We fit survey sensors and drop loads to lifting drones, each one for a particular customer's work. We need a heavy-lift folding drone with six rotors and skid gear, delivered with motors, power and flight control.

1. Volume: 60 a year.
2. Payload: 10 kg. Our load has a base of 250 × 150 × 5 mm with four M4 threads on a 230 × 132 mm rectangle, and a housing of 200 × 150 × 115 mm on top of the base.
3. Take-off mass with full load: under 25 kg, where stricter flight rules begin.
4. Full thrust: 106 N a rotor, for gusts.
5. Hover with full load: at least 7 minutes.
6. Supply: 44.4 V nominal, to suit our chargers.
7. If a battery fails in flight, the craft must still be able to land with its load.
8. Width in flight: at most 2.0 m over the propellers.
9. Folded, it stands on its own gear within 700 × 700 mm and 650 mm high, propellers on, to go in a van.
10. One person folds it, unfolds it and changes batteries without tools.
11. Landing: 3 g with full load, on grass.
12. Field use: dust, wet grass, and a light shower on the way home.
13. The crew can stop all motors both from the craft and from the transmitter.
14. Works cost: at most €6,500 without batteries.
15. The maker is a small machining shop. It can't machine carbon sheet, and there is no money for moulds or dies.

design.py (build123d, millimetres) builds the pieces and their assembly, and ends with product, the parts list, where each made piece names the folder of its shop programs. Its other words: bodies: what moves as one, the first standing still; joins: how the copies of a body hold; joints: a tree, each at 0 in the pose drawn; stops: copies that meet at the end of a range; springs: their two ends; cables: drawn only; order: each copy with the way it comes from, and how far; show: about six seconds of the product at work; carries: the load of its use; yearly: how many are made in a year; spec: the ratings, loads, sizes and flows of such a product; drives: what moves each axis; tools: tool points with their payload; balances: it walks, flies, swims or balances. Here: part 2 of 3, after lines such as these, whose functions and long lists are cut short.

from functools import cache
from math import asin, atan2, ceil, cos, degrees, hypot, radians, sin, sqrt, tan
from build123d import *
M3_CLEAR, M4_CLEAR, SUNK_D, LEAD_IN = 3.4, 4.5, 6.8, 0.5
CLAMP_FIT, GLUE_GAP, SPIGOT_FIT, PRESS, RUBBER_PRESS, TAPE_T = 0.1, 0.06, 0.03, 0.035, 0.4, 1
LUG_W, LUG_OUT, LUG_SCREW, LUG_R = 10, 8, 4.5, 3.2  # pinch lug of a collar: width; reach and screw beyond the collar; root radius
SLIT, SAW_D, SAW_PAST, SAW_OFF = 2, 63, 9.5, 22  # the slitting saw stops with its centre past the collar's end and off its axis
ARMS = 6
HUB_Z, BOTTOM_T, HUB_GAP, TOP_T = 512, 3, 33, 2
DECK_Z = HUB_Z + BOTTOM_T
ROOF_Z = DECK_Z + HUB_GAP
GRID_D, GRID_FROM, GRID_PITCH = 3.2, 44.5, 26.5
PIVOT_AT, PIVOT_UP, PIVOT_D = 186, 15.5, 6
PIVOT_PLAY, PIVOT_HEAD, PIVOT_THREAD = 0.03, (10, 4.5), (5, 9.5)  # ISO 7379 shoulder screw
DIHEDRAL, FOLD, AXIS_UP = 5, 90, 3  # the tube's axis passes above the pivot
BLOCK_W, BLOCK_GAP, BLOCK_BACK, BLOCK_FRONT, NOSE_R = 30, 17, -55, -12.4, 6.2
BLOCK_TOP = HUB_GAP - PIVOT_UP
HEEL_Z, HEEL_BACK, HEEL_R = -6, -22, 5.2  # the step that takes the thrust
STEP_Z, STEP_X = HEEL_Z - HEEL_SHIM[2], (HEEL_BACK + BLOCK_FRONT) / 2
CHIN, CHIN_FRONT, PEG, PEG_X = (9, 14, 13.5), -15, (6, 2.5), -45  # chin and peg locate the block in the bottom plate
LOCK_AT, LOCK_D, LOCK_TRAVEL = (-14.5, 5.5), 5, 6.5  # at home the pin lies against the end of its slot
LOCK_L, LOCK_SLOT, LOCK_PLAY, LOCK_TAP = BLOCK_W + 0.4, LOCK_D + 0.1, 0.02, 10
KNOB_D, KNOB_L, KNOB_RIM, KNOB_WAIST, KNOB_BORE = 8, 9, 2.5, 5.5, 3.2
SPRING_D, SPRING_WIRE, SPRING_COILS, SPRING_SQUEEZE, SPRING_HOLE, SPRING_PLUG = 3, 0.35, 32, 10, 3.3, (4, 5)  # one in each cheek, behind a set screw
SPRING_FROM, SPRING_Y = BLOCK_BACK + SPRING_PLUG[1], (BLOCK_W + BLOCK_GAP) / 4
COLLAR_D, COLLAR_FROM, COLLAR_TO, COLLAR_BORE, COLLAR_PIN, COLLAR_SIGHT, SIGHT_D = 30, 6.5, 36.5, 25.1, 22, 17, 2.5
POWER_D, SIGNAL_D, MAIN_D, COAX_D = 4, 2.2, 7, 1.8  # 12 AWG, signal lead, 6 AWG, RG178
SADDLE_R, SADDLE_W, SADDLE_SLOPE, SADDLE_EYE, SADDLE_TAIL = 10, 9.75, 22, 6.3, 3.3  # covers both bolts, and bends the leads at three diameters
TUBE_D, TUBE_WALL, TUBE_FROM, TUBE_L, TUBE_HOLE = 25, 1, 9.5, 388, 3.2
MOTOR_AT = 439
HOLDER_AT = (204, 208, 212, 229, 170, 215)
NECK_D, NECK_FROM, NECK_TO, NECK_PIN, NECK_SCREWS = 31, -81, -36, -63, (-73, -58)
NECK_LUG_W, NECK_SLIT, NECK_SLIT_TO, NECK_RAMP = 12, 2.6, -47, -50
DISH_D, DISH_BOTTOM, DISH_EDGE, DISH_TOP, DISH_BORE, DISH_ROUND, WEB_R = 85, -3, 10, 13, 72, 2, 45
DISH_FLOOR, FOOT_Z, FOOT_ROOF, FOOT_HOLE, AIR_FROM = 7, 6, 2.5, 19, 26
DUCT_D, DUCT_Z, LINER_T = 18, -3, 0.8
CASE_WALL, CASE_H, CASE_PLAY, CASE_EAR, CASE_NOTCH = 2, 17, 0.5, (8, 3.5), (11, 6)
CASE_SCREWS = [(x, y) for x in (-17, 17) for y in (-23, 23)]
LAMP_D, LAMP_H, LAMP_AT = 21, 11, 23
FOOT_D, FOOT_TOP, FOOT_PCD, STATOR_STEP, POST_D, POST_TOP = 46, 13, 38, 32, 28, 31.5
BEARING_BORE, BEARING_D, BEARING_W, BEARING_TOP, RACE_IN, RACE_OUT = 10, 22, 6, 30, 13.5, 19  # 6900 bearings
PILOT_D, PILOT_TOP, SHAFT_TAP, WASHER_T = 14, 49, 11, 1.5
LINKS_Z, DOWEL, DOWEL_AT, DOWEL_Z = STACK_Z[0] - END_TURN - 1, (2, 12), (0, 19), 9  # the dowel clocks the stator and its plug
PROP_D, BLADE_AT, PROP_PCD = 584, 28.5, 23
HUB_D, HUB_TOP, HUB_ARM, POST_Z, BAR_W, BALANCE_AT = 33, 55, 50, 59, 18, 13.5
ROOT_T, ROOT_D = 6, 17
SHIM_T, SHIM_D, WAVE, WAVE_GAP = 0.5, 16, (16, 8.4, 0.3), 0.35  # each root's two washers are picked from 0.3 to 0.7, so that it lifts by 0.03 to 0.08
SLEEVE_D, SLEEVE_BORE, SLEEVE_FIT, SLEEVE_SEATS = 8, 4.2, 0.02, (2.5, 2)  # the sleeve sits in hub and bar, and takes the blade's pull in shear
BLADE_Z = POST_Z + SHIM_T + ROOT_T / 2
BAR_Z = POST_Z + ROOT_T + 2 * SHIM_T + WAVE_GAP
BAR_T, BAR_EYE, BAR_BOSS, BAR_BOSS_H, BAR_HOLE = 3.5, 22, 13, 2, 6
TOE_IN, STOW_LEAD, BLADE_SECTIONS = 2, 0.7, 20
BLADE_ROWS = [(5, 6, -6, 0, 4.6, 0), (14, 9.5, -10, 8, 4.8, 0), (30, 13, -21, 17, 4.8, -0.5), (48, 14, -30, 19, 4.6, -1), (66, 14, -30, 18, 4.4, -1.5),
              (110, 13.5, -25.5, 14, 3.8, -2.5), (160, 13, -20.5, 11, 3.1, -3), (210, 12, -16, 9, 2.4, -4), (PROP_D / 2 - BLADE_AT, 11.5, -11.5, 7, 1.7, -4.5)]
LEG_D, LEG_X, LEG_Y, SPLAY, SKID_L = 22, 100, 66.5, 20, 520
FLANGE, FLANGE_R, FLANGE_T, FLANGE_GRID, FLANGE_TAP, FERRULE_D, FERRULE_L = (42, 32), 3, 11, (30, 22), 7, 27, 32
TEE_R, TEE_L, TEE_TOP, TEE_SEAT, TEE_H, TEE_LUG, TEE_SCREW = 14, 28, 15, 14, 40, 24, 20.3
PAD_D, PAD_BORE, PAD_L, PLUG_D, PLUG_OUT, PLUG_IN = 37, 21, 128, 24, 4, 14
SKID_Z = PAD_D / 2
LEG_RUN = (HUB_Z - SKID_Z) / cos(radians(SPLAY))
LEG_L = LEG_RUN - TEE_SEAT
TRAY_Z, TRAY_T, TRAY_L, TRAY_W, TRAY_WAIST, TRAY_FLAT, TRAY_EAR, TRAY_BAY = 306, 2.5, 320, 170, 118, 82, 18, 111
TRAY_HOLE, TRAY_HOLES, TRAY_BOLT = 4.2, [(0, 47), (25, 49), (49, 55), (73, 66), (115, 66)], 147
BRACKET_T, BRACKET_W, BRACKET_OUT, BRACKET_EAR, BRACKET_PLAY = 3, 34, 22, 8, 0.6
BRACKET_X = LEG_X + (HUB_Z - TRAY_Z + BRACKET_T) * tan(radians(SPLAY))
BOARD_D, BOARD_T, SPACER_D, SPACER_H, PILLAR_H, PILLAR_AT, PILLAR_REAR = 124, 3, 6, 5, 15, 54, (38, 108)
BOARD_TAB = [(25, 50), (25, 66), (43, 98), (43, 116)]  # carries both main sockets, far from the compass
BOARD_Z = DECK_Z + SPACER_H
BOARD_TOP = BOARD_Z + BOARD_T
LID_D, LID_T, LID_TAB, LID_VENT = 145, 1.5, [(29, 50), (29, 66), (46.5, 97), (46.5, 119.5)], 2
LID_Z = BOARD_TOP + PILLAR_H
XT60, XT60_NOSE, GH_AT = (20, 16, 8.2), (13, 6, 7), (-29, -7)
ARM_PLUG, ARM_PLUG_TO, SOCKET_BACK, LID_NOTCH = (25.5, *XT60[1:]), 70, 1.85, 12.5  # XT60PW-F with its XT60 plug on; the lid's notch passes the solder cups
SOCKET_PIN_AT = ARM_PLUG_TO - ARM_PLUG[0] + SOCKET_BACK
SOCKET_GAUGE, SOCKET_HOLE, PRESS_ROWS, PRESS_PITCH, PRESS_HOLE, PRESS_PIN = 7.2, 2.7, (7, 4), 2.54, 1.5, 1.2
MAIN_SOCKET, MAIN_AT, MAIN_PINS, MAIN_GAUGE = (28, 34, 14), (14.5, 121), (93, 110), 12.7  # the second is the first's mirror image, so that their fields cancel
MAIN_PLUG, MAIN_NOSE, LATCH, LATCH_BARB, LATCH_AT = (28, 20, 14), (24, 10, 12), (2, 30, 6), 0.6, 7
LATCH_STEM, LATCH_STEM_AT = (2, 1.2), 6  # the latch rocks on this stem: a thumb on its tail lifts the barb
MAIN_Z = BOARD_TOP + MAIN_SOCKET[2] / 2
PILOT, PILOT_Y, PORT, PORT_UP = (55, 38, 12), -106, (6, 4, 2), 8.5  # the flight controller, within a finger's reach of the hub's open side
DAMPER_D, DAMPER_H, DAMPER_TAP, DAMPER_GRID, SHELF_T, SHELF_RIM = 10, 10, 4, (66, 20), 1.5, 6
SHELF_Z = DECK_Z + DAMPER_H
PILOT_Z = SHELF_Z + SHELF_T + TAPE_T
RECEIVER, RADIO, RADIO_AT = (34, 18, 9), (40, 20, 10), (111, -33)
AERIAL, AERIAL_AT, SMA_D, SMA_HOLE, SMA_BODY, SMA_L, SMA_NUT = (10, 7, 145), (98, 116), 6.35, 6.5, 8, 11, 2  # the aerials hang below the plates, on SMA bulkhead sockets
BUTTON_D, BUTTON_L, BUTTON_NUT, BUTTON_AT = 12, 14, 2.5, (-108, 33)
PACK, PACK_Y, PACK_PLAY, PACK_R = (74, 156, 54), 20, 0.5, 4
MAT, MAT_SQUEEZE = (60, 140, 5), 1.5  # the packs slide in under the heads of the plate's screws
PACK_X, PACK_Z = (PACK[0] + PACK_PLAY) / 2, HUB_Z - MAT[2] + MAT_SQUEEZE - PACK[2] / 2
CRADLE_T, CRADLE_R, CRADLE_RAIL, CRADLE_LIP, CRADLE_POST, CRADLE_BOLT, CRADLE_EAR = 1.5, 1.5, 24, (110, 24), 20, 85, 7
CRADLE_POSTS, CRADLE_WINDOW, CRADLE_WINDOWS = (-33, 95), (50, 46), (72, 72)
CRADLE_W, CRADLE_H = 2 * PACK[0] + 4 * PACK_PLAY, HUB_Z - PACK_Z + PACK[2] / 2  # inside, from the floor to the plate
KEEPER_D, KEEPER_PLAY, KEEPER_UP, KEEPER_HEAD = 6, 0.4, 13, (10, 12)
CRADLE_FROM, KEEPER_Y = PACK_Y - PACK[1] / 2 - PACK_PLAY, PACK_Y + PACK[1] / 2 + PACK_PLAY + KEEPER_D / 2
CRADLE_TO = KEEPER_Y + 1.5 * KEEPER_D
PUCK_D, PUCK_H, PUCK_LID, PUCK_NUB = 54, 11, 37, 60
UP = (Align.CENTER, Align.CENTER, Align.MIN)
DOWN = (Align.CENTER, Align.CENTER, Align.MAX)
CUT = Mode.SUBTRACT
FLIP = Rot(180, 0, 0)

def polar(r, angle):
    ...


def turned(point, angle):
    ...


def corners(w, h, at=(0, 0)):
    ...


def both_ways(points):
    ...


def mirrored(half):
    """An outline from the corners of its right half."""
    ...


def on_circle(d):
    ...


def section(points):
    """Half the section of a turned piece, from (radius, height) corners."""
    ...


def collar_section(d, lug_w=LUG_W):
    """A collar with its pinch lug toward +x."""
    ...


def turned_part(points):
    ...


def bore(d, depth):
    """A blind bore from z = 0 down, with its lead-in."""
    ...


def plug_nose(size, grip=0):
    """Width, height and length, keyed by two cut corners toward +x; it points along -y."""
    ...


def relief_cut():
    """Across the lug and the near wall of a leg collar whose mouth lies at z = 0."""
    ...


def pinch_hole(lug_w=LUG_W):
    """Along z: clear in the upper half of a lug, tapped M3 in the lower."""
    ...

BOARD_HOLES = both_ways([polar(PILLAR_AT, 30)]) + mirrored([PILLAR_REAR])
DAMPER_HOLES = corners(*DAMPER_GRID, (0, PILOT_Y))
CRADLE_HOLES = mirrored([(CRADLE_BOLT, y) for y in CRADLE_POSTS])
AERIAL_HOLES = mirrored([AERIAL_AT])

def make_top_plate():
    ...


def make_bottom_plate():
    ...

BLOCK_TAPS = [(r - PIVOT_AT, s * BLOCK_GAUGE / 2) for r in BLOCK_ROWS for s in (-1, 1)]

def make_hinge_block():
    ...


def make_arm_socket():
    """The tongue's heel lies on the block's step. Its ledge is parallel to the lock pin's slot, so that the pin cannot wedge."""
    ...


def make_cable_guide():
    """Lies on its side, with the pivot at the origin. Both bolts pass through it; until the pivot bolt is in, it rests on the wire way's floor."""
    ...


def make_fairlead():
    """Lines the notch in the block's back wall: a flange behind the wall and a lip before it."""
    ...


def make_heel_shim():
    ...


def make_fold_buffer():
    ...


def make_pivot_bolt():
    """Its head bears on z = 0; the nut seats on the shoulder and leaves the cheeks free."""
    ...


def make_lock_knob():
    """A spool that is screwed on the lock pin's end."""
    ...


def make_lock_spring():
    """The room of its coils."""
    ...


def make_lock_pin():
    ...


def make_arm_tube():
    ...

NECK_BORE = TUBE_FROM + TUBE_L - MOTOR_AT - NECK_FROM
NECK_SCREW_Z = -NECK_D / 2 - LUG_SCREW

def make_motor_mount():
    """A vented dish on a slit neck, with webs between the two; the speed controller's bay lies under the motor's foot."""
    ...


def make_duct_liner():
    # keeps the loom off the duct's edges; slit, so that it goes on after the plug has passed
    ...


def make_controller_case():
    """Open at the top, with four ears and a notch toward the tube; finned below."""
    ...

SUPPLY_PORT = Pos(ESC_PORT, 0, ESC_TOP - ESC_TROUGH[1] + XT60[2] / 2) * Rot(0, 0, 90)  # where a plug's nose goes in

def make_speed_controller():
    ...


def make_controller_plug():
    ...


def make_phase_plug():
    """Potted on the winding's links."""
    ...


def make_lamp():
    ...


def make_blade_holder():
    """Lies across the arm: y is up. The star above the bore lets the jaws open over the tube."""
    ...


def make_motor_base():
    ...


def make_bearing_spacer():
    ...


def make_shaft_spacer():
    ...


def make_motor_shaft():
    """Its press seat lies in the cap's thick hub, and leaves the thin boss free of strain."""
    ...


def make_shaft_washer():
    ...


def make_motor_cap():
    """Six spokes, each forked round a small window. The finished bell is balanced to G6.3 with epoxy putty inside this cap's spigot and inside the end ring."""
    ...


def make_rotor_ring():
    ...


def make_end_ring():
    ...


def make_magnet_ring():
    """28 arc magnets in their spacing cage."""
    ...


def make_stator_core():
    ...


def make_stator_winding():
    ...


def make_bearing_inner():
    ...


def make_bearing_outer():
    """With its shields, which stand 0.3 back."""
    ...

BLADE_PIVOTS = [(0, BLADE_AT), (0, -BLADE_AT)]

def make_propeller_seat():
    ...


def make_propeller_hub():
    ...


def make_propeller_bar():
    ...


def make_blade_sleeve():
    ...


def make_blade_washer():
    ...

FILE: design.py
def make_wave_washer():
    """One bow, as it sits: pressed down from its free height of 1.1, it loads the blade's root with about 30 N."""
    d, bore_d, thick = WAVE
    with BuildPart() as p:
        with BuildSketch(Plane.XZ):
            with BuildLine():
                under, over = (ThreePointArc((-d / 2, z), (0, z + WAVE_GAP - thick), (d / 2, z)) for z in (0, thick))
                for end in (0, 1):
                    Line(under @ end, over @ end)
            make_face()
        extrude(amount=d, both=True)
        add(ring(d - 0.1, bore_d, 2 * WAVE_GAP), mode=Mode.INTERSECT)
    return p.part


def aerofoil(station, lead, trail, pitch, thick, rise):
    """A cambered section across the blade, leading edge toward +y."""
    chord, camber = (lead - trail) / cos(radians(pitch)), min(pitch, 12) / 300

    def point(f, side):
        half = thick * (1.48 * sqrt(f) - 0.63 * f - 1.76 * f ** 2 + 1.42 * f ** 3 - 0.42 * f ** 4)
        y, z = turned((lead / cos(radians(pitch)) - f * chord, 4 * camber * chord * f * (1 - f) + side * half), pitch)
        return Vector(station, y, z + rise)

    steps = (1, 0.8, 0.55, 0.3, 0.12, 0.03)
    points = [point(f, 1) for f in steps] + [point(0, 0)] + [point(f, -1) for f in steps[::-1]]
    return Face(Wire([Edge.make_spline(points, parameters=list(range(len(points)))), Edge.make_line(points[-1], points[0])]))


def blade_row(station):
    a, b = next(pair for pair in zip(BLADE_ROWS, BLADE_ROWS[1:]) if station <= pair[1][0] + 1e-6)
    return [u + (v - u) * (station - a[0]) / (b[0] - a[0]) for u, v in zip(a, b)]


@cache
def make_blade_ccw():
    first, last = BLADE_ROWS[0][0], BLADE_ROWS[-1][0]
    with BuildPart() as p:
        loft([aerofoil(*blade_row(first + (last - first) * k / BLADE_SECTIONS)) for k in range(BLADE_SECTIONS + 1)])
        with BuildSketch():  # the root's pad runs out to a point on the blade
            Circle(ROOT_D / 2)
            with Locations((ROOT_D + 3, 1)):
                Circle(3)
            make_hull()
        extrude(amount=ROOT_T / 2, both=True)
        Hole((SLEEVE_D + 0.03) / 2, ROOT_T)
    return p.part


def make_blade_cw():
    with BuildPart() as p:
        add(mirror(make_blade_ccw(), Plane.XZ, mode=Mode.PRIVATE))
    return p.part


# ---------------------------------------------------------------- landing gear

FERRULE_AXIS = Rot(0, 180 - SPLAY, 0)  # z down the leg, x toward the middle of the craft
FERRULE_FROM = FLANGE_T * cos(radians(SPLAY))
FERRULE_PINCH = FERRULE_D / 2 + LUG_SCREW


def make_leg_socket():
    """A wedge flange with a slit ferrule; the leg stops on the plate above, or passes through."""
    with BuildPart() as p:
        with BuildSketch():
            RectangleRounded(*FLANGE, FLANGE_R)
        extrude(amount=-2 * FLANGE_T)
        split(bisect_by=Plane(FERRULE_AXIS).offset(FERRULE_FROM), keep=Keep.BOTTOM)
        extrude(Plane(FERRULE_AXIS).offset(FERRULE_FROM) * collar_section(FERRULE_D), FERRULE_L - FERRULE_FROM, dir=Plane(FERRULE_AXIS).z_dir)
        with Locations(FERRULE_AXIS * Pos(0, 0, FERRULE_L)):
            add(bore(LEG_D + CLAMP_FIT, FERRULE_L + FLANGE_T), mode=CUT)
            add(relief_cut(), mode=CUT)
            with Locations(Plane.XZ):
                with Locations((SAW_OFF, SAW_PAST + 1)):
                    Cylinder(SAW_D / 2, SLIT, mode=CUT)
                with Locations((FERRULE_PINCH, -LUG_SCREW)):
                    add(pinch_hole(), mode=CUT)
        with Locations(*corners(*FLANGE_GRID)):
            Cylinder(1.5, FLANGE_TAP, align=DOWN, mode=CUT)
    return p.part


def make_leg():
    with BuildPart() as p:
        add(ring(LEG_D, LEG_D - 2 * TUBE_WALL, LEG_L + LEG_D))
        split(bisect_by=Plane(Pos(0, 0, LEG_L) * Rot(0, SPLAY, 0)), keep=Keep.BOTTOM)
    return p.part


def make_skid():
    return ring(LEG_D, LEG_D - 2 * TUBE_WALL, SKID_L)


def make_skid_tee():
    """The skid lies along y, the leg rises along z."""
    with BuildPart() as p:
        with BuildSketch(Plane.XZ) as side:
            reach = FERRULE_D / 2 + LUG_OUT
            lean = degrees(atan2(TEE_TOP, reach)) - 90 + degrees(asin(TEE_R / hypot(reach, TEE_TOP)))
            jaw = (-sqrt(TEE_R ** 2 - (LUG_W / 2) ** 2), -LUG_W / 2)
            with BuildLine():
                Polyline(polar(TEE_R, lean), (reach, TEE_TOP), (-TEE_R, TEE_TOP), (-TEE_R, LUG_W / 2), (-TEE_LUG, LUG_W / 2), (-TEE_LUG, -LUG_W / 2), jaw)
                ThreePointArc(jaw, (0, -TEE_R), polar(TEE_R, lean))
            make_face()
            fillet([side.vertices().sort_by_distance(at)[0] for at in (jaw, (-TEE_R, LUG_W / 2))], LUG_R)
        extrude(amount=TEE_L / 2, both=True)
        extrude(Plane.XY.offset(TEE_TOP) * collar_section(FERRULE_D), TEE_H - TEE_TOP, dir=(0, 0, 1))
        with Locations(Plane.XZ.offset(TEE_L / 2)):
            add(bore(LEG_D + CLAMP_FIT, TEE_L), mode=CUT)
        with Locations((0, 0, TEE_H)):
            add(bore(LEG_D + CLAMP_FIT, TEE_H - TEE_SEAT), mode=CUT)
            add(relief_cut(), mode=CUT)
        Box(TEE_LUG, TEE_L, SLIT, align=(Align.MAX, Align.CENTER, Align.CENTER), mode=CUT)
        with Locations((-TEE_SCREW, 0, 0)):
            add(pinch_hole(), mode=CUT)
        with Locations(Plane.XZ):
            with Locations((SAW_OFF, TEE_H + SAW_PAST)):
                Cylinder(SAW_D / 2, SLIT, mode=CUT)
            with Locations((FERRULE_PINCH, TEE_H - LUG_SCREW)):
                add(pinch_hole(), mode=CUT)
    return p.part


def make_skid_pad():
    return ring(PAD_D, PAD_BORE, PAD_L)


def make_skid_plug():
    with BuildPart() as p:
        Cylinder(PLUG_D / 2, PLUG_OUT, align=UP)
        fillet(p.edges().sort_by(Axis.Z)[-1], 2)
        Cylinder((LEG_D + RUBBER_PRESS) / 2 - TUBE_WALL, PLUG_IN, align=DOWN)
        with Locations((0, 0, -PLUG_IN)):
            Cylinder(LEG_D / 2 - 3, PLUG_IN, align=UP, mode=CUT)
    return p.part


def make_tray():
    ear = (TRAY_L / 2 - TRAY_EAR, TRAY_W / 2 - TRAY_EAR)
    root = (ear[0] + polar(TRAY_EAR, -72)[0], ear[1] + polar(TRAY_EAR, -72)[1])
    bay = (TRAY_BAY + 14, root[1] - 12)
    with BuildPart() as p:
        with BuildSketch():
            with BuildLine():
                TangentArc((0, TRAY_WAIST / 2), (TRAY_FLAT, TRAY_W / 2), tangent=(1, 0))
                Line((TRAY_FLAT, TRAY_W / 2), (ear[0], TRAY_W / 2))
                ThreePointArc((ear[0], TRAY_W / 2), (TRAY_L / 2, ear[1]), root)
                TangentArc(root, bay, tangent=polar(1, -162))
                TangentArc((TRAY_BAY, 0), bay, tangent=(0, 1))
                mirror(about=Plane.XZ)
                mirror(about=Plane.YZ)
            make_face()
            with Locations(*both_ways(TRAY_HOLES + [(TRAY_BOLT, LEG_Y)])):
                Circle(TRAY_HOLE / 2, mode=CUT)
        extrude(amount=TRAY_T, dir=(0, 0, 1))
    return p.part


def make_tray_bracket():
    bolt = TRAY_BOLT - BRACKET_X
    with BuildPart() as p:
        with BuildSketch() as s:
            Polygon((BRACKET_OUT, -BRACKET_W / 2), (BRACKET_OUT, BRACKET_W / 2), (2 - BRACKET_OUT, BRACKET_W / 2), (bolt - BRACKET_EAR, BRACKET_EAR),
                    (bolt - BRACKET_EAR, -BRACKET_EAR), (2 - BRACKET_OUT, -BRACKET_W / 2), align=None)
            fillet(s.vertices(), 2)
            lean = BRACKET_T * tan(radians(SPLAY))
            with Locations((-lean / 2, 0)):
                SlotOverall(LEG_D / cos(radians(SPLAY)) + lean + BRACKET_PLAY, LEG_D + BRACKET_PLAY, mode=CUT)
            with Locations(*corners(*FLANGE_GRID)):
                Circle(M3_CLEAR / 2, mode=CUT)
            with Locations((bolt, 0)):
                Circle(TRAY_HOLE / 2, mode=CUT)
        extrude(amount=BRACKET_T, dir=(0, 0, 1))
    return p.part


# ---------------------------------------------------------------- electrics

MAIN_POLES = [(side * MAIN_AT[0], y) for side in (1, -1) for y in MAIN_PINS]  # the pins of each socket's plus and minus


def tabbed_disc(d, tab):
    with BuildSketch() as s:
        Circle(d / 2)
        Polygon(*mirrored(tab), align=None)
    return s.sketch


def make_power_board():
    with BuildPart() as p:
        extrude(tabbed_disc(BOARD_D, BOARD_TAB), BOARD_T, dir=(0, 0, 1))
        with Locations(*BOARD_HOLES):
            Hole(GRID_D / 2)
        with PolarLocations(SOCKET_PIN_AT, ARMS), GridLocations(1, SOCKET_GAUGE, 1, 2):  # XT60PW pins
            Hole(SOCKET_HOLE / 2)
        with Locations(*MAIN_POLES), GridLocations(PRESS_PITCH, PRESS_PITCH, *PRESS_ROWS):
            Hole(PRESS_HOLE / 2)
    return p.part


def make_board_lid():
    """Keeps rain and stray screws off the board. Its skirt stands behind each arm's plug and keeps it in; air passes under it. z = 0 is the roof's underside."""
    skirt, loom = LID_Z - DECK_Z - LID_VENT, BOARD_TOP + XT60[2] - LID_Z
    with BuildPart() as p:
        with BuildSketch() as plan:
            add(tabbed_disc(LID_D, LID_TAB))
            fillet(plan.vertices(), LUG_R)
        extrude(amount=LID_T)
        with BuildSketch():
            add(plan.sketch)
            offset(plan.sketch, -LID_T, mode=CUT)
        extrude(amount=-skirt)
        with Locations((0, 0, loom)), PolarLocations(LID_D / 2, ARMS):
            Box(4 * LID_T, LID_NOTCH, skirt, align=DOWN, mode=CUT)
        for y, wide in ((-LID_D / 2, 2 * SIGNAL_D), (LID_TAB[-1][1], 2 * PILLAR_REAR[0] - SPACER_D)):  # the flight controller's supply; the main sockets
            with Locations((0, y, 0)):
                Box(wide, 4 * LID_T, skirt, align=DOWN, mode=CUT)
        with Locations(*BOARD_HOLES):
            Hole(M3_CLEAR / 2)
    return p.part


def make_lid_pillar():
    with BuildPart() as p:
        with BuildSketch():
            RegularPolygon(2.75, 6, major_radius=False)
            Circle(1.5, mode=CUT)
        extrude(amount=PILLAR_H)
    return p.part


def make_controller_shelf():
    with BuildPart() as p:
        with BuildSketch():
            RectangleRounded(DAMPER_GRID[0] + 2 * SHELF_RIM, PILOT[1], SHELF_RIM)
            with Locations(*corners(*DAMPER_GRID)):
                Circle(GRID_D / 2, mode=CUT)
        extrude(amount=SHELF_T)
    return p.part


def make_right_main_socket():
    """Its mouth lies at the origin and looks along +y; the plug's latch drops into the groove in its outer side."""
    with BuildPart() as p:
        Box(*MAIN_SOCKET, align=(Align.CENTER, Align.MAX, Align.CENTER))
        add(plug_nose(MAIN_NOSE), mode=CUT)
        with Locations((MAIN_SOCKET[0] / 2, -LATCH_AT, 0)):
            Box(2 * LATCH_BARB + 0.2, 4, MAIN_SOCKET[2], align=(Align.CENTER, Align.MAX, Align.CENTER), mode=CUT)
        with Locations(*[(0, y - MAIN_AT[1], -MAIN_SOCKET[2] / 2) for y in MAIN_PINS]), GridLocations(PRESS_PITCH, PRESS_PITCH, *PRESS_ROWS):
            Box(PRESS_PIN, PRESS_PIN, BOARD_T, align=DOWN)  # the corners bite into the plated holes
    return p.part


def make_left_main_socket():
    with BuildPart() as p:
        add(mirror(make_right_main_socket(), Plane.YZ, mode=Mode.PRIVATE))
    return p.part


def make_board_spacer():
    return ring(SPACER_D, GRID_D, SPACER_H)


def make_damper():
    """A waisted bobbin with an M3 insert at each end, of a gel so soft that the light flight controller doesn't follow the blades' beat."""
    with BuildPart() as p:
        Cylinder(DAMPER_D / 2, DAMPER_H, align=UP)
        with Locations((0, 0, DAMPER_H / 2)):
            Torus(DAMPER_D / 2 + 1.2, 2.2, mode=CUT)
        with Locations((0, 0, 0), (0, 0, DAMPER_H - DAMPER_TAP)):
            Cylinder(1.5, DAMPER_TAP, align=UP, mode=CUT)
    return p.part


def cased(size, r):
    with BuildPart() as p:
        Box(*size, align=UP)
        fillet(p.edges().filter_by(Axis.Z), r)
        chamfer(p.edges().group_by(Axis.Z)[-1], r / 3)
    return p.part


THROTTLE_X = (14, 6, -6, -14, -22, 22)  # each arm's socket in the flight controller's inner side
SIDE_PORTS = {"receiver": (1, 0), "puck": (1, -10), "radio": (-1, 0), "button": (-1, 9)}


def make_flight_controller():
    """With keyed sockets for the supply, the six throttle leads and the units on both sides; the service socket (USB-C) looks out of the hub."""
    with BuildPart() as p:
        add(cased(PILOT, 2))
        with Locations(*[(x, PILOT[1] / 2, PORT_UP) for x in (0, *THROTTLE_X)]):
            Box(PORT[0] - 1, 2 * PORT[2], PORT[1], mode=CUT)
        with Locations(*[(side * PILOT[0] / 2, y, PORT_UP) for side, y in SIDE_PORTS.values()]):
            Box(2 * PORT[2], *PORT[:2], mode=CUT)
        with BuildSketch(Plane.XZ.offset(PILOT[1] / 2)):
            with Locations((0, PILOT[2] / 2)):
                SlotOverall(8.4, 2.6)
        extrude(amount=-6.2, mode=CUT)
    return p.part


def make_controller_tape():
    return pad((PILOT[0] - 4, PILOT[1] - 4, TAPE_T))


def make_receiver():
    return cased(RECEIVER, 2)


def make_telemetry_radio():
    return cased(RADIO, 2)


def make_arm_plug():
    return cased(ARM_PLUG, 1)


def make_aerial_socket():
    """A right-angle SMA bulkhead socket; its body stands on z = 0."""
    with BuildPart() as p:
        Box(SMA_BODY, SMA_BODY, SMA_BODY, align=UP)
        Cylinder(SMA_D / 2, SMA_L, align=DOWN)
    return p.part


def make_aerial():
    """A sleeve dipole that hangs from z = 0."""
    root, tip, long = AERIAL
    deep = SMA_L - BOTTOM_T - SMA_NUT
    return turned_part([(SMA_D / 2, 0), (root / 2, 0), (root / 2, -long / 5), (tip / 2, 1 - long), (tip / 2 - 1, -long), (0, -long), (0, -deep), (SMA_D / 2, -deep)])


def make_main_plug():
    with BuildPart() as p:
        Box(*MAIN_PLUG, align=(Align.CENTER, Align.MIN, Align.CENTER))
        add(plug_nose(MAIN_NOSE, -CLAMP_FIT))
        with BuildSketch():  # the latch, with its barb, stem and tail
            side, tip = MAIN_PLUG[0] / 2, -LATCH_AT - 3
            inner, outer, tail = side + LATCH_STEM[0], side + LATCH_STEM[0] + LATCH[0], tip + LATCH[1]
            Polygon((inner, tail), (inner, -LATCH_AT), (side - LATCH_BARB, -LATCH_AT), (side + LEAD_IN, tip), (outer, tip), (outer, tail), align=None)
            with Locations((side, LATCH_STEM_AT)):
                Rectangle(*LATCH_STEM, align=(Align.MIN, Align.CENTER))
        extrude(amount=LATCH[2] / 2, both=True)
    return p.part


def make_battery():
    """About its middle; leads and balance socket are at the +y end."""
    with BuildPart() as p:
        Box(*PACK)
        fillet(p.edges(), PACK_R)
        with Locations((PACK[0] / 5, PACK[1] / 2, 0)):
            Box(30, 12, 6, mode=CUT)
    return p.part


def pad(size):
    with BuildPart() as p:
        Box(*size, align=UP)
        fillet(p.edges().filter_by(Axis.Z), 4)
    return p.part


def make_battery_mat():
    return pad(MAT)


def cradle_side(foot, top):
    """A rail with two posts, as (y, height above the floor), from foot up to top."""
    with BuildSketch() as s:
        with Locations((CRADLE_FROM + CRADLE_R + 2 * CRADLE_T, foot)):
            Rectangle(CRADLE_TO - CRADLE_FROM - CRADLE_R - 2 * CRADLE_T, CRADLE_RAIL - foot, align=Align.MIN)
        with Locations(*[(y, foot) for y in CRADLE_POSTS]):
            Rectangle(CRADLE_POST, top - foot, align=(Align.CENTER, Align.MIN))
        fillet([v for v in s.vertices() if abs(v.Y - CRADLE_RAIL) < 0.01], 2)
        with Locations((KEEPER_Y, KEEPER_UP)):
            Circle((KEEPER_D + KEEPER_PLAY) / 2, mode=CUT)
    return s.sketch


def cradle_windows():
    with BuildSketch() as s:
        with Locations((0, PACK_Y)), GridLocations(*CRADLE_WINDOWS, 2, 2):
            RectangleRounded(*CRADLE_WINDOW, 8)
    return s.sketch


def folded(points, plane):
    """The section of a sheet from the corners of its middle line."""
    with BuildSketch(plane) as s:
        with BuildLine():
            FilletPolyline(*points, radius=CRADLE_R + CRADLE_T / 2)
        trace(line_width=CRADLE_T)
    return s.sketch


def make_battery_cradle():
    """Carries both packs on its floor (z = 0), between two rails and an end lip; the keeper pin closes the other end."""
    x, low, high, back = (CRADLE_W + CRADLE_T) / 2, -CRADLE_T / 2, CRADLE_H - CRADLE_T / 2, CRADLE_FROM - CRADLE_T / 2
    with BuildPart() as p:
        extrude(folded(mirrored([(CRADLE_BOLT + CRADLE_EAR, high), (x, high), (x, low)]), Plane.XZ), CRADLE_TO, both=True)
        with BuildSketch(Plane.YZ):
            add(cradle_side(-CRADLE_T, CRADLE_H))
        extrude(amount=CRADLE_BOLT + CRADLE_EAR, both=True, mode=Mode.INTERSECT)
        extrude(folded([(back, CRADLE_LIP[1]), (back, low), (CRADLE_FROM + 4 * CRADLE_R, low)], Plane.YZ), CRADLE_LIP[0] / 2, both=True)
        extrude(cradle_windows(), CRADLE_T, dir=(0, 0, -1), mode=CUT)
        with Locations(*CRADLE_HOLES):
            Hole(M4_CLEAR / 2, 2 * CRADLE_H)
    return p.part


def make_keeper_pin():
    """Its head bears on z = 0; two sprung balls stand out behind the far rail."""
    span = CRADLE_W + 2 * CRADLE_T
    with BuildPart() as p:
        Cylinder(KEEPER_HEAD[0] / 2, KEEPER_HEAD[1], align=UP)
        Cylinder(KEEPER_D / 2, span + KEEPER_D + 2, align=DOWN)
        chamfer([p.edges().sort_by(Axis.Z)[end] for end in (0, -1)], 1)
        with Locations(*[(s * (KEEPER_D / 2 - 0.8), 0, -span - 1.3) for s in (-1, 1)]):
            Sphere(1.6)
    return p.part


def make_arming_button():
    """Its bezel lies on z = 0 and faces down."""
    with BuildPart() as p:
        Cylinder(BUTTON_D / 2, BUTTON_L, align=UP)
        Cylinder(BUTTON_D / 2 + 1.5, 1.5, align=DOWN)
        Cylinder(BUTTON_D / 2 - 2, 3, align=DOWN)
    return p.part


def panel_nut(flats, d, high):
    with BuildPart() as p:
        with BuildSketch():
            RegularPolygon(flats / 2, 6, major_radius=False)
            Circle(d / 2, mode=CUT)
        extrude(amount=high)
    return p.part


def make_button_nut():
    return panel_nut(14, BUTTON_D, BUTTON_NUT)


def make_aerial_nut():
    return panel_nut(8, SMA_D, SMA_NUT)


def make_satellite_puck():
    with BuildPart() as p:
        Cylinder(PUCK_D / 2, PUCK_H, align=UP)
        fillet(p.edges().sort_by(Axis.Z)[-1], 6)
        fillet(p.edges().sort_by(Axis.Z)[0], 3)
        with Locations((0, 0, PUCK_H - 0.5)):
            add(ring(PUCK_LID + 2, PUCK_LID, 1), mode=CUT)
        with Locations((PUCK_D / 2 - 3, 0, PUCK_H / 2 + 1)):
            Cone(4.5, 2.5, 12, rotation=(0, 90, 0))
    return p.part


# ---------------------------------------------------------------- standard parts

def ring(d, bore_d, h):
    with BuildPart() as p:
        Cylinder(d / 2, h, align=UP)
        Cylinder(bore_d / 2, h, align=UP, mode=CUT)
    return p.part


def screw(kind, d, length):
    """ISO 4762 cap, ISO 7380 button, ISO 10642 countersunk or ISO 4026 set screw, with its hexagon socket."""
    head, high, key = {("cap", 3): (5.5, 3, 2.5), ("cap", 4): (7, 4, 3), ("button", 3): (5.7, 1.65, 2), ("button", 4): (7.6, 2.2, 2.5),
                       ("sunk", 3): (6.72, 0, 2), ("set", 4): (4, 0, 2)}[kind, d]
    r, tip = head / 2, 0.12 * d
    top = {"cap": [(d / 2, 0), (r, 0), (r, 0.9 * high), (0.9 * r, high)],
           "button": [(d / 2, 0), (r, 0), (r, 0.15 * high), (0.91 * r, 0.4 * high), (0.7 * r, 0.75 * high), (0.42 * r, high)],
           "sunk": [(d / 2, d / 2 - r), (r, 0)], "set": [(r, 0)]}[kind]
    with BuildPart() as p:
        revolve(section([(0, -length), (d / 2 - tip, -length), (d / 2, tip - length), *top, (0, high)]), Axis.Z)
        with BuildSketch(Plane.XY.offset(high)):
            RegularPolygon(key / 2, 6, major_radius=False)
        extrude(amount=-0.55 * (high or 2.4), mode=CUT)
    return p.part


def lock_nut(d):
    """ISO 10511."""
    flats, body, high = {3: (5.5, 2.4, 4), 4: (7, 3.2, 5), 5: (8, 4.7, 6.2)}[d]
    with BuildPart() as p:
        with BuildSketch():
            RegularPolygon(flats / 2, 6, major_radius=False)
        extrude(amount=body)
        with Locations((0, 0, body)):
            Cone(0.47 * flats, 0.4 * flats, high - body, align=UP)
        Hole(d / 2)
    return p.part


def make_stator_dowel():
    """ISO 2338."""
    with BuildPart() as p:
        Cylinder(DOWEL[0] / 2, DOWEL[1], align=UP)
        chamfer(p.edges().filter_by(GeomType.CIRCLE), 0.2)
    return p.part


NUTS = {"Cross nut": 3, "Tray nut": 4, "Cradle nut": 4, "Pivot nut": PIVOT_THREAD[0]}
SCREWS = {  # piece: head, thread, length, finish; the blade screws are class 10.9
    "Plate screw": ("cap", 3, 8, "blackened steel"), "Pinch screw": ("cap", 3, 10, "stainless steel"), "Neck screw": ("cap", 3, 12, "stainless steel"),
    "Case screw": ("cap", 3, 10, "stainless steel"), "Hub screw": ("cap", 3, 20, "blackened steel"), "Spring screw": ("set", *SPRING_PLUG, "stainless steel"),
    "Locating screw": ("button", 3, 5, "blackened steel"), "Shelf screw": ("button", 3, 5, "blackened steel"), "Spacer screw": ("sunk", 3, 16, "blackened steel"),
    "Motor screw": ("button", 4, 10, "blackened steel"), "Blade screw": ("cap", 4, 22, "zinc steel"), "Knob screw": ("button", 3, 16, "blackened steel"),
    "Shim screw": ("button", 3, 5, "blackened steel"), "Damper screw": ("button", 3, 6, "blackened steel"), "Lid screw": ("button", 3, 6, "blackened steel"),
    "Cross bolt": ("button", 3, 35, "blackened steel"), "Tray bolt": ("button", 4, 16, "stainless steel"), "Cradle bolt": ("button", 4, 12, "blackened steel")}

# ---------------------------------------------------------------- places

HINGES = [Rot(0, 0, 60 * k) * Pos(PIVOT_AT, 0, DECK_Z + PIVOT_UP) for k in range(ARMS)]
TUBES = [h * Rot(0, -DIHEDRAL, 0) * Pos(0, 0, AXIS_UP) for h in HINGES]
MOTORS = [t * Pos(MOTOR_AT, 0, 0) for t in TUBES]
FRONT = (1, 2)
SENSE = [1 if k % 2 else -1 for k in range(ARMS)]  # 1: counter-clockwise from above
STOWED = [[180 + side * TOE_IN + s * STOW_LEAD for side in (1, -1)] for s in SENSE]
BLADES = [[m * Pos(*at, BLADE_Z) * Rot(0, 0, a) for at, a in zip(BLADE_PIVOTS, angles)] for m, angles in zip(MOTORS, STOWED)]
SIDES = [Rot(90, 0, 0), Rot(-90, 0, 0)]  # z toward -y, z toward +y
CORNERS = [Rot(0, 0, a) * Pos(0, y, 0) for a in (0, 180) for y in (-LEG_Y, LEG_Y)]
LEG_TOPS = [c * Pos(LEG_X, 0, HUB_Z) for c in CORNERS]
BRACKETS = [c * Pos(BRACKET_X, 0, TRAY_Z - BRACKET_T) for c in CORNERS]
TEES = [t * Rot(0, -SPLAY, 0) * Pos(0, 0, -LEG_RUN) for t in LEG_TOPS]
SKIDS = [Rot(0, 0, a) * Pos(LEG_X + LEG_RUN * sin(radians(SPLAY)), 0, SKID_Z) for a in (0, 180)]
ROLLS = [Rot(0, a, 0) for a in (0, 180)]  # the left pack and its plug are the right ones turned over
MAINS = [Pos(0, 0, MAIN_Z) * r * Pos(*MAIN_AT, 0) for r in ROLLS]
PACKS = [Pos(0, 0, PACK_Z) * r * Pos(PACK_X, PACK_Y, 0) for r in ROLLS]
CRADLE = Pos(0, 0, HUB_Z - CRADLE_H)


def across(x, z, w):
    """A screw's place on the -y face of something w wide."""
    return Pos(x, -w / 2, z) * SIDES[0]


if __name__ == "__main__":
    block, socket, knob, spring, pin = make_hinge_block(), make_arm_socket(), make_lock_knob(), make_lock_spring(), make_lock_pin()
    tube, mount, case, esc, lamp, holder = make_arm_tube(), make_motor_mount(), make_controller_case(), make_speed_controller(), make_lamp(), make_blade_holder()
    base, spacer, shaft, washer, cap = make_motor_base(), make_bearing_spacer(), make_motor_shaft(), make_shaft_washer(), make_motor_cap()

    can, end_ring, magnets, core, winding = make_rotor_ring(), make_end_ring(), make_magnet_ring(), make_stator_core(), make_stator_winding()
    inner, outer, seat, hub, bar = make_bearing_inner(), make_bearing_outer(), make_propeller_seat(), make_propeller_hub(), make_propeller_bar()
    distance, sleeve, shim, ccw, cw = make_shaft_spacer(), make_blade_sleeve(), make_blade_washer(), make_blade_ccw(), make_blade_cw()
    ferrule, leg, skid, tee, sock, plug, bracket = make_leg_socket(), make_leg(), make_skid(), make_skid_tee(), make_skid_pad(), make_skid_plug(), make_tray_bracket()
    pillar, damper, arm_plug, main_plug = make_board_spacer(), make_damper(), make_arm_plug(), make_main_plug()
    battery, mat, liner, lid_pillar, dowel = make_battery(), make_battery_mat(), make_duct_liner(), make_lid_pillar(), make_stator_dowel()
    pivot, wave, guide, fairlead, heel_shim, buffer = make_pivot_bolt(), make_wave_washer(), make_cable_guide(), make_fairlead(), make_heel_shim(), make_fold_buffer()
    supply_plug, phase_plug, aerial, aerial_socket, aerial_nut = make_controller_plug(), make_phase_plug(), make_aerial(), make_aerial_socket(), make_aerial_nut()
    nut = {name: lock_nut(d) for name, d in NUTS.items()}
    bolt = {name: screw(*size[:3]) for name, size in SCREWS.items()}
    bearings = [m * Pos(0, 0, z) for m in MOTORS for z in (FOOT_Z, BEARING_TOP - BEARING_W)]
    assembly = Compound(children=[
        Pos(0, 0, HUB_Z) * make_bottom_plate(),  # Bottom plate-1
        Pos(0, 0, ROOF_Z) * make_top_plate(),  # Top plate-1
        *[h * block for h in HINGES],  # Hinge block
        *[h * Pos(x, y, BLOCK_TOP + TOP_T) * bolt["Plate screw"] for h in HINGES for x, y in BLOCK_TAPS],  # Plate screw
        *[h * Pos(x, y, -PIVOT_UP - BOTTOM_T) * FLIP * bolt["Plate screw"] for h in HINGES for x, y in BLOCK_TAPS],  # Plate screw
        *[h * Pos(0, BLOCK_W / 2, 0) * SIDES[1] * pivot for h in HINGES],  # Pivot bolt
        *[h * across(0, 0, BLOCK_W) * nut["Pivot nut"] for h in HINGES],  # Pivot nut
        *[h * Pos(LOCK_AT[0], LOCK_L / 2, LOCK_AT[1]) * SIDES[0] * pin for h in HINGES],  # Lock pin
        *[h * Pos(LOCK_AT[0], 0, LOCK_AT[1]) * s * Pos(0, 0, LOCK_L / 2) * knob for h in HINGES for s in SIDES],  # Lock knob
        *[h * Pos(LOCK_AT[0], 0, LOCK_AT[1]) * s * Pos(0, 0, LOCK_L / 2 + KNOB_L) * bolt["Knob screw"] for h in HINGES for s in SIDES],  # Knob screw
        *[h * Pos(SPRING_FROM, y, LOCK_AT[1]) * Rot(0, 90, 0) * spring for h in HINGES for y in (-SPRING_Y, SPRING_Y)],  # Lock spring
        *[h * Pos(BLOCK_BACK, y, LOCK_AT[1]) * Rot(0, -90, 0) * bolt["Spring screw"] for h in HINGES for y in (-SPRING_Y, SPRING_Y)],  # Spring screw
        *[h * Pos(STEP_X, 0, STEP_Z) * heel_shim for h in HINGES],  # Heel shim
        *[h * Pos(STEP_X, 0, HEEL_Z) * bolt["Shim screw"] for h in HINGES],  # Shim screw
        *[h * Pos(CHIN_FRONT, 0, -PIVOT_UP - CHIN[2]) * buffer for h in HINGES],  # Fold buffer
        *[h * fairlead for h in HINGES],  # Fairlead
        *[t * Pos(0, SADDLE_W / 2, -AXIS_UP) * SIDES[0] * guide for t in TUBES],  # Cable guide
        *[t * socket for t in TUBES],  # Arm socket
        *[t * Pos(COLLAR_PIN, COLLAR_D / 2, 0) * SIDES[1] * bolt["Cross bolt"] for t in TUBES],  # Cross bolt
        *[t * across(COLLAR_PIN, 0, COLLAR_D) * nut["Cross nut"] for t in TUBES],  # Cross nut
        *[t * Pos(TUBE_FROM, 0, 0) * tube for t in TUBES],  # Arm tube
        *[t * Pos(x, 0, 0) * Plane.YZ.location * holder for t, x in zip(TUBES, HOLDER_AT)],  # Blade holder
        *[m * mount for k, m in enumerate(MOTORS) if k not in FRONT],  # Motor mount
        *[MOTORS[k] * mount for k in FRONT],  # Front motor mount
        *[m * Pos(NECK_FROM + NECK_BORE, 0, DUCT_Z) * Rot(0, 90, 0) * liner for m in MOTORS],  # Duct liner
        *[m * across(x, NECK_SCREW_Z, NECK_LUG_W) * bolt["Neck screw"] for m in MOTORS for x in NECK_SCREWS],  # Neck screw
        *[m * Pos(NECK_PIN, 0, NECK_D / 2) * bolt["Locating screw"] for m in MOTORS],  # Locating screw
        *[m * Pos(0, 0, DISH_BOTTOM) * case for m in MOTORS],  # Controller case
        *[m * Pos(x, y, DISH_BOTTOM - CASE_EAR[1]) * FLIP * bolt["Case screw"] for m in MOTORS for x, y in CASE_SCREWS],  # Case screw
        *[m * esc for m in MOTORS],  # Speed controller
        *[m * SUPPLY_PORT * supply_plug for m in MOTORS],  # Controller plug
        *[m * Pos(LAMP_AT, 0, DISH_BOTTOM - CASE_H) * lamp for m in MOTORS],  # Lamp
        *[m * base for m in MOTORS],  # Motor base
        *[m * Pos(x, y, FOOT_ROOF) * FLIP * bolt["Motor screw"] for m in MOTORS for x, y in on_circle(FOOT_PCD)],  # Motor screw
        *[m * core for m in MOTORS],  # Stator core
        *[m * winding for m in MOTORS],  # Stator winding
        *[m * phase_plug for m in MOTORS],  # Phase plug
        *[m * Pos(*DOWEL_AT, DOWEL_Z) * dowel for m in MOTORS],  # Stator dowel
        *[b * outer for b in bearings],  # Bearing outer ring
        *[b * inner for b in bearings],  # Bearing inner ring
        *[m * Pos(0, 0, FOOT_Z + BEARING_W) * spacer for m in MOTORS],  # Bearing spacer
        *[m * Pos(0, 0, FOOT_Z + BEARING_W) * distance for m in MOTORS],  # Shaft spacer
        *[m * shaft for m in MOTORS],  # Motor shaft
        *[m * Pos(0, 0, FOOT_Z - WASHER_T) * washer for m in MOTORS],  # Shaft washer
        *[m * Pos(0, 0, FOOT_Z - WASHER_T) * FLIP * bolt["Motor screw"] for m in MOTORS],  # Motor screw
        *[m * cap for m in MOTORS],  # Motor cap
        *[m * can for m in MOTORS],  # Rotor ring
        *[m * magnets for m in MOTORS],  # Magnet ring
        *[m * end_ring for m in MOTORS],  # End ring
        *[m * seat for m in MOTORS],  # Propeller seat
        *[m * hub for m in MOTORS],  # Propeller hub
        *[m * Pos(x, y, HUB_TOP) * bolt["Hub screw"] for m in MOTORS for x, y in on_circle(PROP_PCD)],  # Hub screw
        *[m * Pos(x, y, POST_Z - SLEEVE_SEATS[0]) * sleeve for m in MOTORS for x, y in BLADE_PIVOTS],  # Blade sleeve
        *[m * Pos(x, y, z) * shim for m in MOTORS for x, y in BLADE_PIVOTS for z in (POST_Z, BLADE_Z + ROOT_T / 2)],  # Blade washer
        *[m * Pos(x, y, BAR_Z - WAVE_GAP) * wave for m in MOTORS for x, y in BLADE_PIVOTS],  # Wave washer
        *[b * cw for pair in BLADES[0::2] for b in pair],  # Blade CW
        *[b * ccw for pair in BLADES[1::2] for b in pair],  # Blade CCW
        *[m * Pos(0, 0, BAR_Z) * bar for m in MOTORS],  # Propeller bar
        *[m * Pos(x, y, BAR_Z + BAR_T + BAR_BOSS_H) * bolt["Blade screw"] for m in MOTORS for x, y in BLADE_PIVOTS],  # Blade screw
        *[f * ferrule for f in LEG_TOPS + BRACKETS],  # Leg socket
        *[f * Pos(x, y, BRACKET_T) * bolt["Plate screw"] for f in LEG_TOPS + BRACKETS for x, y in corners(*FLANGE_GRID)],  # Plate screw
        *[f * FERRULE_AXIS * across(FERRULE_PINCH, FERRULE_L - LUG_SCREW, LUG_W) * bolt["Pinch screw"] for f in LEG_TOPS + BRACKETS],  # Pinch screw
        *[t * Pos(0, 0, TEE_SEAT) * leg for t in TEES],  # Leg
        *[t * tee for t in TEES],  # Skid tee
        *[t * across(FERRULE_PINCH, TEE_H - LUG_SCREW, LUG_W) * bolt["Pinch screw"] for t in TEES],  # Pinch screw
        *[t * Pos(-TEE_SCREW, 0, LUG_W / 2) * bolt["Pinch screw"] for t in TEES],  # Pinch screw
        *[s * SIDES[0] * Pos(0, 0, -SKID_L / 2) * skid for s in SKIDS],  # Skid
        *[s * e * Pos(0, 0, SKID_L / 2 - PAD_L) * sock for s in SKIDS for e in SIDES],  # Skid pad
        *[s * e * Pos(0, 0, SKID_L / 2) * plug for s in SKIDS for e in SIDES],  # Skid plug
        *[b * bracket for b in BRACKETS],  # Tray bracket
        Pos(0, 0, TRAY_Z) * make_tray(),  # Tray-1
        *[c * Pos(TRAY_BOLT, 0, TRAY_Z - BRACKET_T) * FLIP * bolt["Tray bolt"] for c in CORNERS],  # Tray bolt
        *[c * Pos(TRAY_BOLT, 0, TRAY_Z + TRAY_T) * nut["Tray nut"] for c in CORNERS],  # Tray nut
        *[Pos(x, y, DECK_Z) * pillar for x, y in BOARD_HOLES],  # Board spacer
        *[Pos(x, y, HUB_Z) * FLIP * bolt["Spacer screw"] for x, y in BOARD_HOLES],  # Spacer screw
        Pos(0, 0, BOARD_Z) * make_power_board(),  # Power board-1
        *[Rot(0, 0, 60 * k) * Pos(ARM_PLUG_TO - ARM_PLUG[0] / 2, 0, BOARD_TOP) * arm_plug for k in range(ARMS)],  # Arm plug
        Pos(*MAIN_AT, MAIN_Z) * make_right_main_socket(),  # Right main socket-1
        Pos(-MAIN_AT[0], MAIN_AT[1], MAIN_Z) * make_left_main_socket(),  # Left main socket-1
        *[Pos(x, y, BOARD_TOP) * lid_pillar for x, y in BOARD_HOLES],  # Lid pillar
        Pos(0, 0, LID_Z) * make_board_lid(),  # Board lid-1
        *[Pos(x, y, LID_Z + LID_T) * bolt["Lid screw"] for x, y in BOARD_HOLES],  # Lid screw
        *[Pos(x, y, DECK_Z) * damper for x, y in DAMPER_HOLES],  # Damper
        *[Pos(x, y, HUB_Z) * FLIP * bolt["Damper screw"] for x, y in DAMPER_HOLES],  # Damper screw
        Pos(0, PILOT_Y, SHELF_Z) * make_controller_shelf(),  # Controller shelf-1
        *[Pos(x, y, SHELF_Z + SHELF_T) * bolt["Shelf screw"] for x, y in DAMPER_HOLES],  # Shelf screw
        Pos(0, PILOT_Y, SHELF_Z + SHELF_T) * make_controller_tape(),  # Controller tape-1
        Pos(0, PILOT_Y, PILOT_Z) * make_flight_controller(),  # Flight controller-1
        Pos(*RADIO_AT, DECK_Z) * make_receiver(),  # Receiver-1
        Pos(-RADIO_AT[0], RADIO_AT[1], DECK_Z) * make_telemetry_radio(),  # Telemetry radio-1
        *[Pos(x, y, DECK_Z) * aerial_socket for x, y in AERIAL_HOLES],  # Aerial socket
        *[Pos(x, y, HUB_Z - SMA_NUT) * aerial_nut for x, y in AERIAL_HOLES],  # Aerial nut
        Pos(*AERIAL_HOLES[0], HUB_Z - SMA_NUT) * aerial,  # Receiver aerial-1
        Pos(*AERIAL_HOLES[1], HUB_Z - SMA_NUT) * aerial,  # Telemetry aerial-1
        Pos(*BUTTON_AT, HUB_Z) * make_arming_button(),  # Arming button-1
        Pos(*BUTTON_AT, DECK_Z) * make_button_nut(),  # Button nut-1
        Pos(0, 0, ROOF_Z + TOP_T) * Rot(0, 0, PUCK_NUB) * make_satellite_puck(),  # Satellite puck-1
        CRADLE * make_battery_cradle(),  # Battery cradle-1
        *[Pos(x, y, HUB_Z - CRADLE_T) * FLIP * bolt["Cradle bolt"] for x, y in CRADLE_HOLES],  # Cradle bolt
        *[Pos(x, y, DECK_Z) * nut["Cradle nut"] for x, y in CRADLE_HOLES],  # Cradle nut
        *[Pos(side * PACK_X, PACK_Y, HUB_Z - MAT[2]) * mat for side in (1, -1)],  # Battery mat
        *[at * battery for at in PACKS],  # Battery
        CRADLE * Pos(CRADLE_W / 2 + CRADLE_T, KEEPER_Y, KEEPER_UP) * Rot(0, 90, 0) * make_keeper_pin(),  # Keeper pin-1
        *[at * main_plug for at in MAINS],  # Main plug
    ])

# ---------------------------------------------------------------- product

X, Y, Z = (1, 0, 0), (0, 1, 0), (0, 0, 1)
NX, NY, NZ = (-1, 0, 0), (0, -1, 0), (0, 0, -1)
WORLD = Location()


def spot(place, point=(0, 0, 0)):
    return [round(v, 3) for v in (place * Pos(*point)).position]


def way(place, direction):
    return [round(v, 6) for v in ((place * Pos(*direction)).position - place.position).normalized()]


def one(piece, k):
    return f"{piece}-{k + 1}"


def some(piece, k, each, after=0):
    """The k-th set of so many copies."""
    return [one(piece, after + k * each + n) for n in range(each)]


def mount_of(k):
    return one("Front motor mount", FRONT.index(k)) if k in FRONT else one("Motor mount", k - sum(f < k for f in FRONT))


def blade_of(k, n):
    return one("Blade CCW" if SENSE[k] > 0 else "Blade CW", k // 2 * 2 + n)


def put(copies, direction=None, travel=30, place=WORLD, **more):
    step = {"put": [copies] if isinstance(copies, str) else copies, **more}
    return step | ({"from": way(place, direction), "travel": travel} if direction else {})


def made(folder, material, finish):
    return {"folder": folder, "material": material, "finish": finish}


def bought(name, finish, material, grams, **more):
    return {"bought": name, "finish": finish, "material": material, "grams": grams, **more}


AL, AL_HARD, AL_SHEET, LAMINATE, PRINTED = "aluminium 6061-T6", "aluminium 7075-T6", "aluminium 5052-H32", "phenolic laminate", "ASA"
STEEL, STAINLESS, SHIM_STOCK, BRASS = "mild steel S235", "stainless steel 303", "stainless spring steel 301", "brass C360"
BLACK, GOLD, RED = "#1b1c20 anodised", "#d9a441 anodised", "#d8323c anodised"
CARBON = AL_HARD
STATOR, BLADE = "wound stator 67 x 12, 24 slots, 180 rpm/V, 44.4 V 58 A, with keyed three-pole plug", "carbon folding propeller blade 23 x 8.8, bushed root,"
MAIN = "180 A, 400 A peak"
STANDARD = {"cap": "ISO4762", "button": "ISO7380", "sunk": "ISO10642", "set": "ISO4026"}
SMA_THREAD = {"d": SMA_D, "pitch": 0.706}  # 1/4-36 UNS


def carbon_tube(d, long, finish, grams):
    return bought(f"roll-wrapped carbon tube {d} x {d - 2 * TUBE_WALL}, cut to {long:.0f}", finish, "carbon composite", grams)


pieces = {
    "Top plate": made("top_plate", CARBON, "#9a9ca8 anodised"),
    "Bottom plate": made("bottom_plate", CARBON, "#26282e anodised"),
    "Hinge block": made("hinge_block", AL_HARD, BLACK),
    "Arm socket": made("arm_socket", AL_HARD, "#2c313c anodised"),
    "Heel shim": made("heel_shim", SHIM_STOCK, "stainless steel"),
    "Cable guide": made("cable_guide", PRINTED, "black plastic"),
    "Lock pin": made("lock_pin", STAINLESS, "stainless steel"),
    "Lock knob": made("lock_knob", AL, RED),
    "Lock spring": made("lock_spring", "stainless steel 304", "stainless steel"),
    "Blade holder": made("blade_holder", "foam", "#2b2c33 foam"),
    "Motor mount": made("motor_mount", AL, "#23262d anodised"),
    "Front motor mount": made("motor_mount", AL, RED),
    "Controller case": made("controller_case", AL, "aluminium"),
    "Motor base": made("motor_base", AL, BLACK),
    "Bearing spacer": made("bearing_spacer", AL, "aluminium"),
    "Shaft spacer": made("shaft_spacer", AL, "aluminium"),
    "Motor shaft": made("motor_shaft", STAINLESS, "stainless steel"),
    "Shaft washer": made("shaft_washer", BRASS, "brass"),
    "Motor cap": made("motor_cap", AL, GOLD),  # 6061, which bears the shaft's press fit in the wet
    "Rotor ring": made("rotor_ring", STEEL, "#121214 paint"),
    "End ring": made("end_ring", AL, GOLD),
    "Propeller seat": made("propeller_seat", AL, "aluminium"),
    "Propeller hub": made("propeller_hub", AL_HARD, BLACK),
    "Propeller bar": made("propeller_bar", AL_HARD, "#33353d anodised"),
    "Blade sleeve": made("blade_sleeve", STAINLESS, "stainless steel"),
    "Leg socket": made("leg_socket", AL, BLACK),
    "Skid tee": made("skid_tee", AL, BLACK),
    "Skid pad": made("skid_pad", "foam", "#34363f foam"),
    "Tray": made("tray", AL_HARD, "aluminium"),
    "Tray bracket": made("tray_bracket", AL_HARD, "aluminium"),
    "Power board": made("power_board", "FR4", "black plastic"),
    "Controller shelf": made("controller_shelf", LAMINATE, "#26282e plastic"),
    "Board lid": made("board_lid", PRINTED, "black plastic"),
    "Battery cradle": made("battery_cradle", AL_SHEET, BLACK),
    "Arm tube": carbon_tube(TUBE_D, TUBE_L, "#272b35 plastic", 45),  # drilled through socket and mount when it is fitted
    "Leg": carbon_tube(LEG_D, LEG_L, "#16171b plastic", 52),
    "Skid": carbon_tube(LEG_D, SKID_L, "#272b35 plastic", 53),
    "Fold buffer": bought("self-adhesive polyurethane bumper 14 x 10 x 5, 90 Shore A", "black rubber", "rubber", 0.8),
    "Fairlead": bought("nylon edge saddle, 10 wide, for a 3 mm wall", "black plastic", "PA6", 0.2),
    "Stator dowel": {"bought": f"ISO2338 {DOWEL[0]}x{DOWEL[1]}", "finish": "stainless steel"},
    "Pivot bolt": bought(f"shoulder screw ISO 7379 {PIVOT_D} x {BLOCK_W}, class 12.9", "blackened steel", "alloy steel 42CrMo4", 10.5,
                         threads=[{"male": True, "d": PIVOT_THREAD[0], "pitch": 0.8, "from": [0, 0, -BLOCK_W], "to": [0, 0, -BLOCK_W - PIVOT_THREAD[1]]}]),
    "Wave washer": bought("light single-wave spring washer 8.4 x 16 x 0.3, 1.1 high, 40 N/mm", "stainless steel", "stainless steel 304", 0.3),
    "Bearing outer ring": {"bought": "BEARING 6900"},
    "Bearing inner ring": {"bought": "BEARING 6900"},
    "Stator core": bought(STATOR, "#4a5048 paint", "electrical steel M270-35A", 140),
    "Stator winding": bought(STATOR, "copper", "copper", 62),
    "Phase plug": bought(STATOR, "black plastic", "PA6", 6),
    "Magnet ring": bought("rotor magnet set, 28 poles N45SH, 73 x 68 x 13.5", "nickel", "neodymium", 48),
    "Speed controller": bought("potted brushless speed controller 12S 80 A without heat sink, with sockets and current telemetry", "black plastic", "epoxy", 75),
    "Controller plug": bought("XT60 plug with signal pins, 60 A", "black plastic", "PA6", 5),
    "Lamp": bought("LED navigation lamp 5 V 1 W", "#f0552e plastic", "PC", 6),
    "Blade CW": bought(BLADE + " clockwise", "#5b5f6c plastic", "carbon composite", 36),
    "Blade CCW": bought(BLADE + " counter-clockwise", "#5b5f6c plastic", "carbon composite", 36),
    "Blade washer": bought("acetal thrust washer 8.1 x 16 x 0.5, from a set graded in steps of 0.05", "black plastic", "acetal (POM)", 0.1),
    "Skid plug": bought("rubber tube plug for 20 mm bore", "black rubber", "rubber", 4),
    "Board spacer": bought("nylon spacer 3.2 x 6 x 5", "black plastic", "PA6", 0.2),
    "Damper": bought("silicone gel bobbin mount 10 x 10, two M3 inserts, 1.1 N/mm along and 0.3 N/mm across", "black rubber", "silicone", 2,
                     threads=[{"male": False, "d": 3, "pitch": 0.5, "from": [0, 0, z], "to": [0, 0, z + into * DAMPER_TAP]} for z, into in ((0, 1), (DAMPER_H, -1))]),
    "Lid pillar": bought("hexagon spacer M3 x 15, tapped through", "nickel", "brass", 2.4,
                         threads=[{"male": False, "d": 3, "pitch": 0.5, "from": [0, 0, 0], "to": [0, 0, PILLAR_H]}]),
    **{f"{hand} main socket": bought(f"shrouded press-fit power socket, keyed {hand.lower()}, {MAIN}", "black plastic", "PA6", 24) for hand in ("Right", "Left")},
    "Controller tape": bought("double-sided foam tape 1 mm", "black foam", "foam", 0.5),
    "Aerial socket": bought("right-angle SMA bulkhead socket on its coaxial lead", "brass", "brass", 5,
                            threads=[{"male": True, **SMA_THREAD, "from": [0, 0, 0], "to": [0, 0, -SMA_L]}]),
    "Aerial nut": bought("SMA bulkhead nut", "brass", "brass", 0.4, threads=[{"male": False, **SMA_THREAD, "from": [0, 0, 0], "to": [0, 0, SMA_NUT]}]),
    **{f"{unit} aerial": bought(f"SMA dipole antenna {band}", "black plastic", "TPE", 12,
                                threads=[{"male": False, **SMA_THREAD, "from": [0, 0, 0], "to": [0, 0, BOTTOM_T + SMA_NUT - SMA_L]}])
       for unit, band in (("Receiver", "2.4 GHz"), ("Telemetry", "915 MHz"))},
    "Arm plug": bought("XT60 board socket with its plug, 60 A", "black plastic", "PA6", 9),
    "Flight controller": bought("flight controller 5 V 2.5 W with gyros, accelerometers and barometer", "#303238 plastic", "ABS", 37),
    "Receiver": bought("radio control receiver 2.4 GHz 5 V", "black plastic", "ABS", 8),
    "Telemetry radio": bought("telemetry radio 915 MHz 5 V", "black plastic", "ABS", 14),
    "Arming button": bought("arming push button 12 mm 5 V", "black plastic", "PA6", 4,
                            threads=[{"male": True, "d": BUTTON_D, "pitch": 0.75, "from": [0, 0, 0], "to": [0, 0, BUTTON_L]}]),
    "Button nut": bought("panel nut M12 x 0.75", "nickel", "brass", 1.2,
                         threads=[{"male": False, "d": BUTTON_D, "pitch": 0.75, "from": [0, 0, 0], "to": [0, 0, BUTTON_NUT]}]),
    "Satellite puck": bought("GNSS receiver with compass 5 V", "white plastic", "ABS", 27),
    "Battery": bought("hard-case lithium polymer pack 12S 44.4 V 5 Ah 65C with balance socket, thermistor and a protection board that never cuts under load",
                      "#18181a plastic", "lithium polymer", 1350),
    "Battery mat": bought("self-adhesive foam pad 140 x 60 x 5, film-faced", "black foam", "foam", 4),
    "Keeper pin": bought("quick-release detent pin 6 x 153", "stainless steel", "stainless steel 304", 42),
    "Duct liner": bought("slit rubber sleeve grommet 18 x 16", "black rubber", "rubber", 0.4),
    "Main plug": bought(f"keyed, latching anti-spark power plug, {MAIN}", "black plastic", "PA6", 30),
    **{name: {"bought": f"ISO10511 M{d}", "finish": "stainless steel"} for name, d in NUTS.items()},
    **{name: {"bought": f"{STANDARD[kind]} M{d}x{length}", "finish": finish} for name, (kind, d, length, finish) in SCREWS.items()},
}

bodies, joints, joins, stops, springs, drives, cables, order = {"frame": ["Bottom plate-1"]}, [], [], [], [], [], [], []
ROTOR_PIECES = ["Motor shaft", "Shaft spacer", "Shaft washer", "Motor cap", "Rotor ring", "Magnet ring", "End ring", "Propeller seat", "Propeller hub", "Propeller bar"]
ARM_PIECES = ["Arm socket", "Arm tube", "Cross bolt", "Cross nut", "Locating screw", "Controller case", "Speed controller", "Lamp", "Motor base", "Stator core",
              "Stator winding", "Phase plug", "Stator dowel", "Bearing spacer", "Duct liner", "Cable guide", "Controller plug"]
SWING_TRAILING, SWING_LEADING, FULL_RPM = 212, 220, 6290  # a blade swings until that edge meets the hub or the bar
show = {name: {} for name in ("unlock", "fold", "raise", "lock", "free", "spread", "spin")}
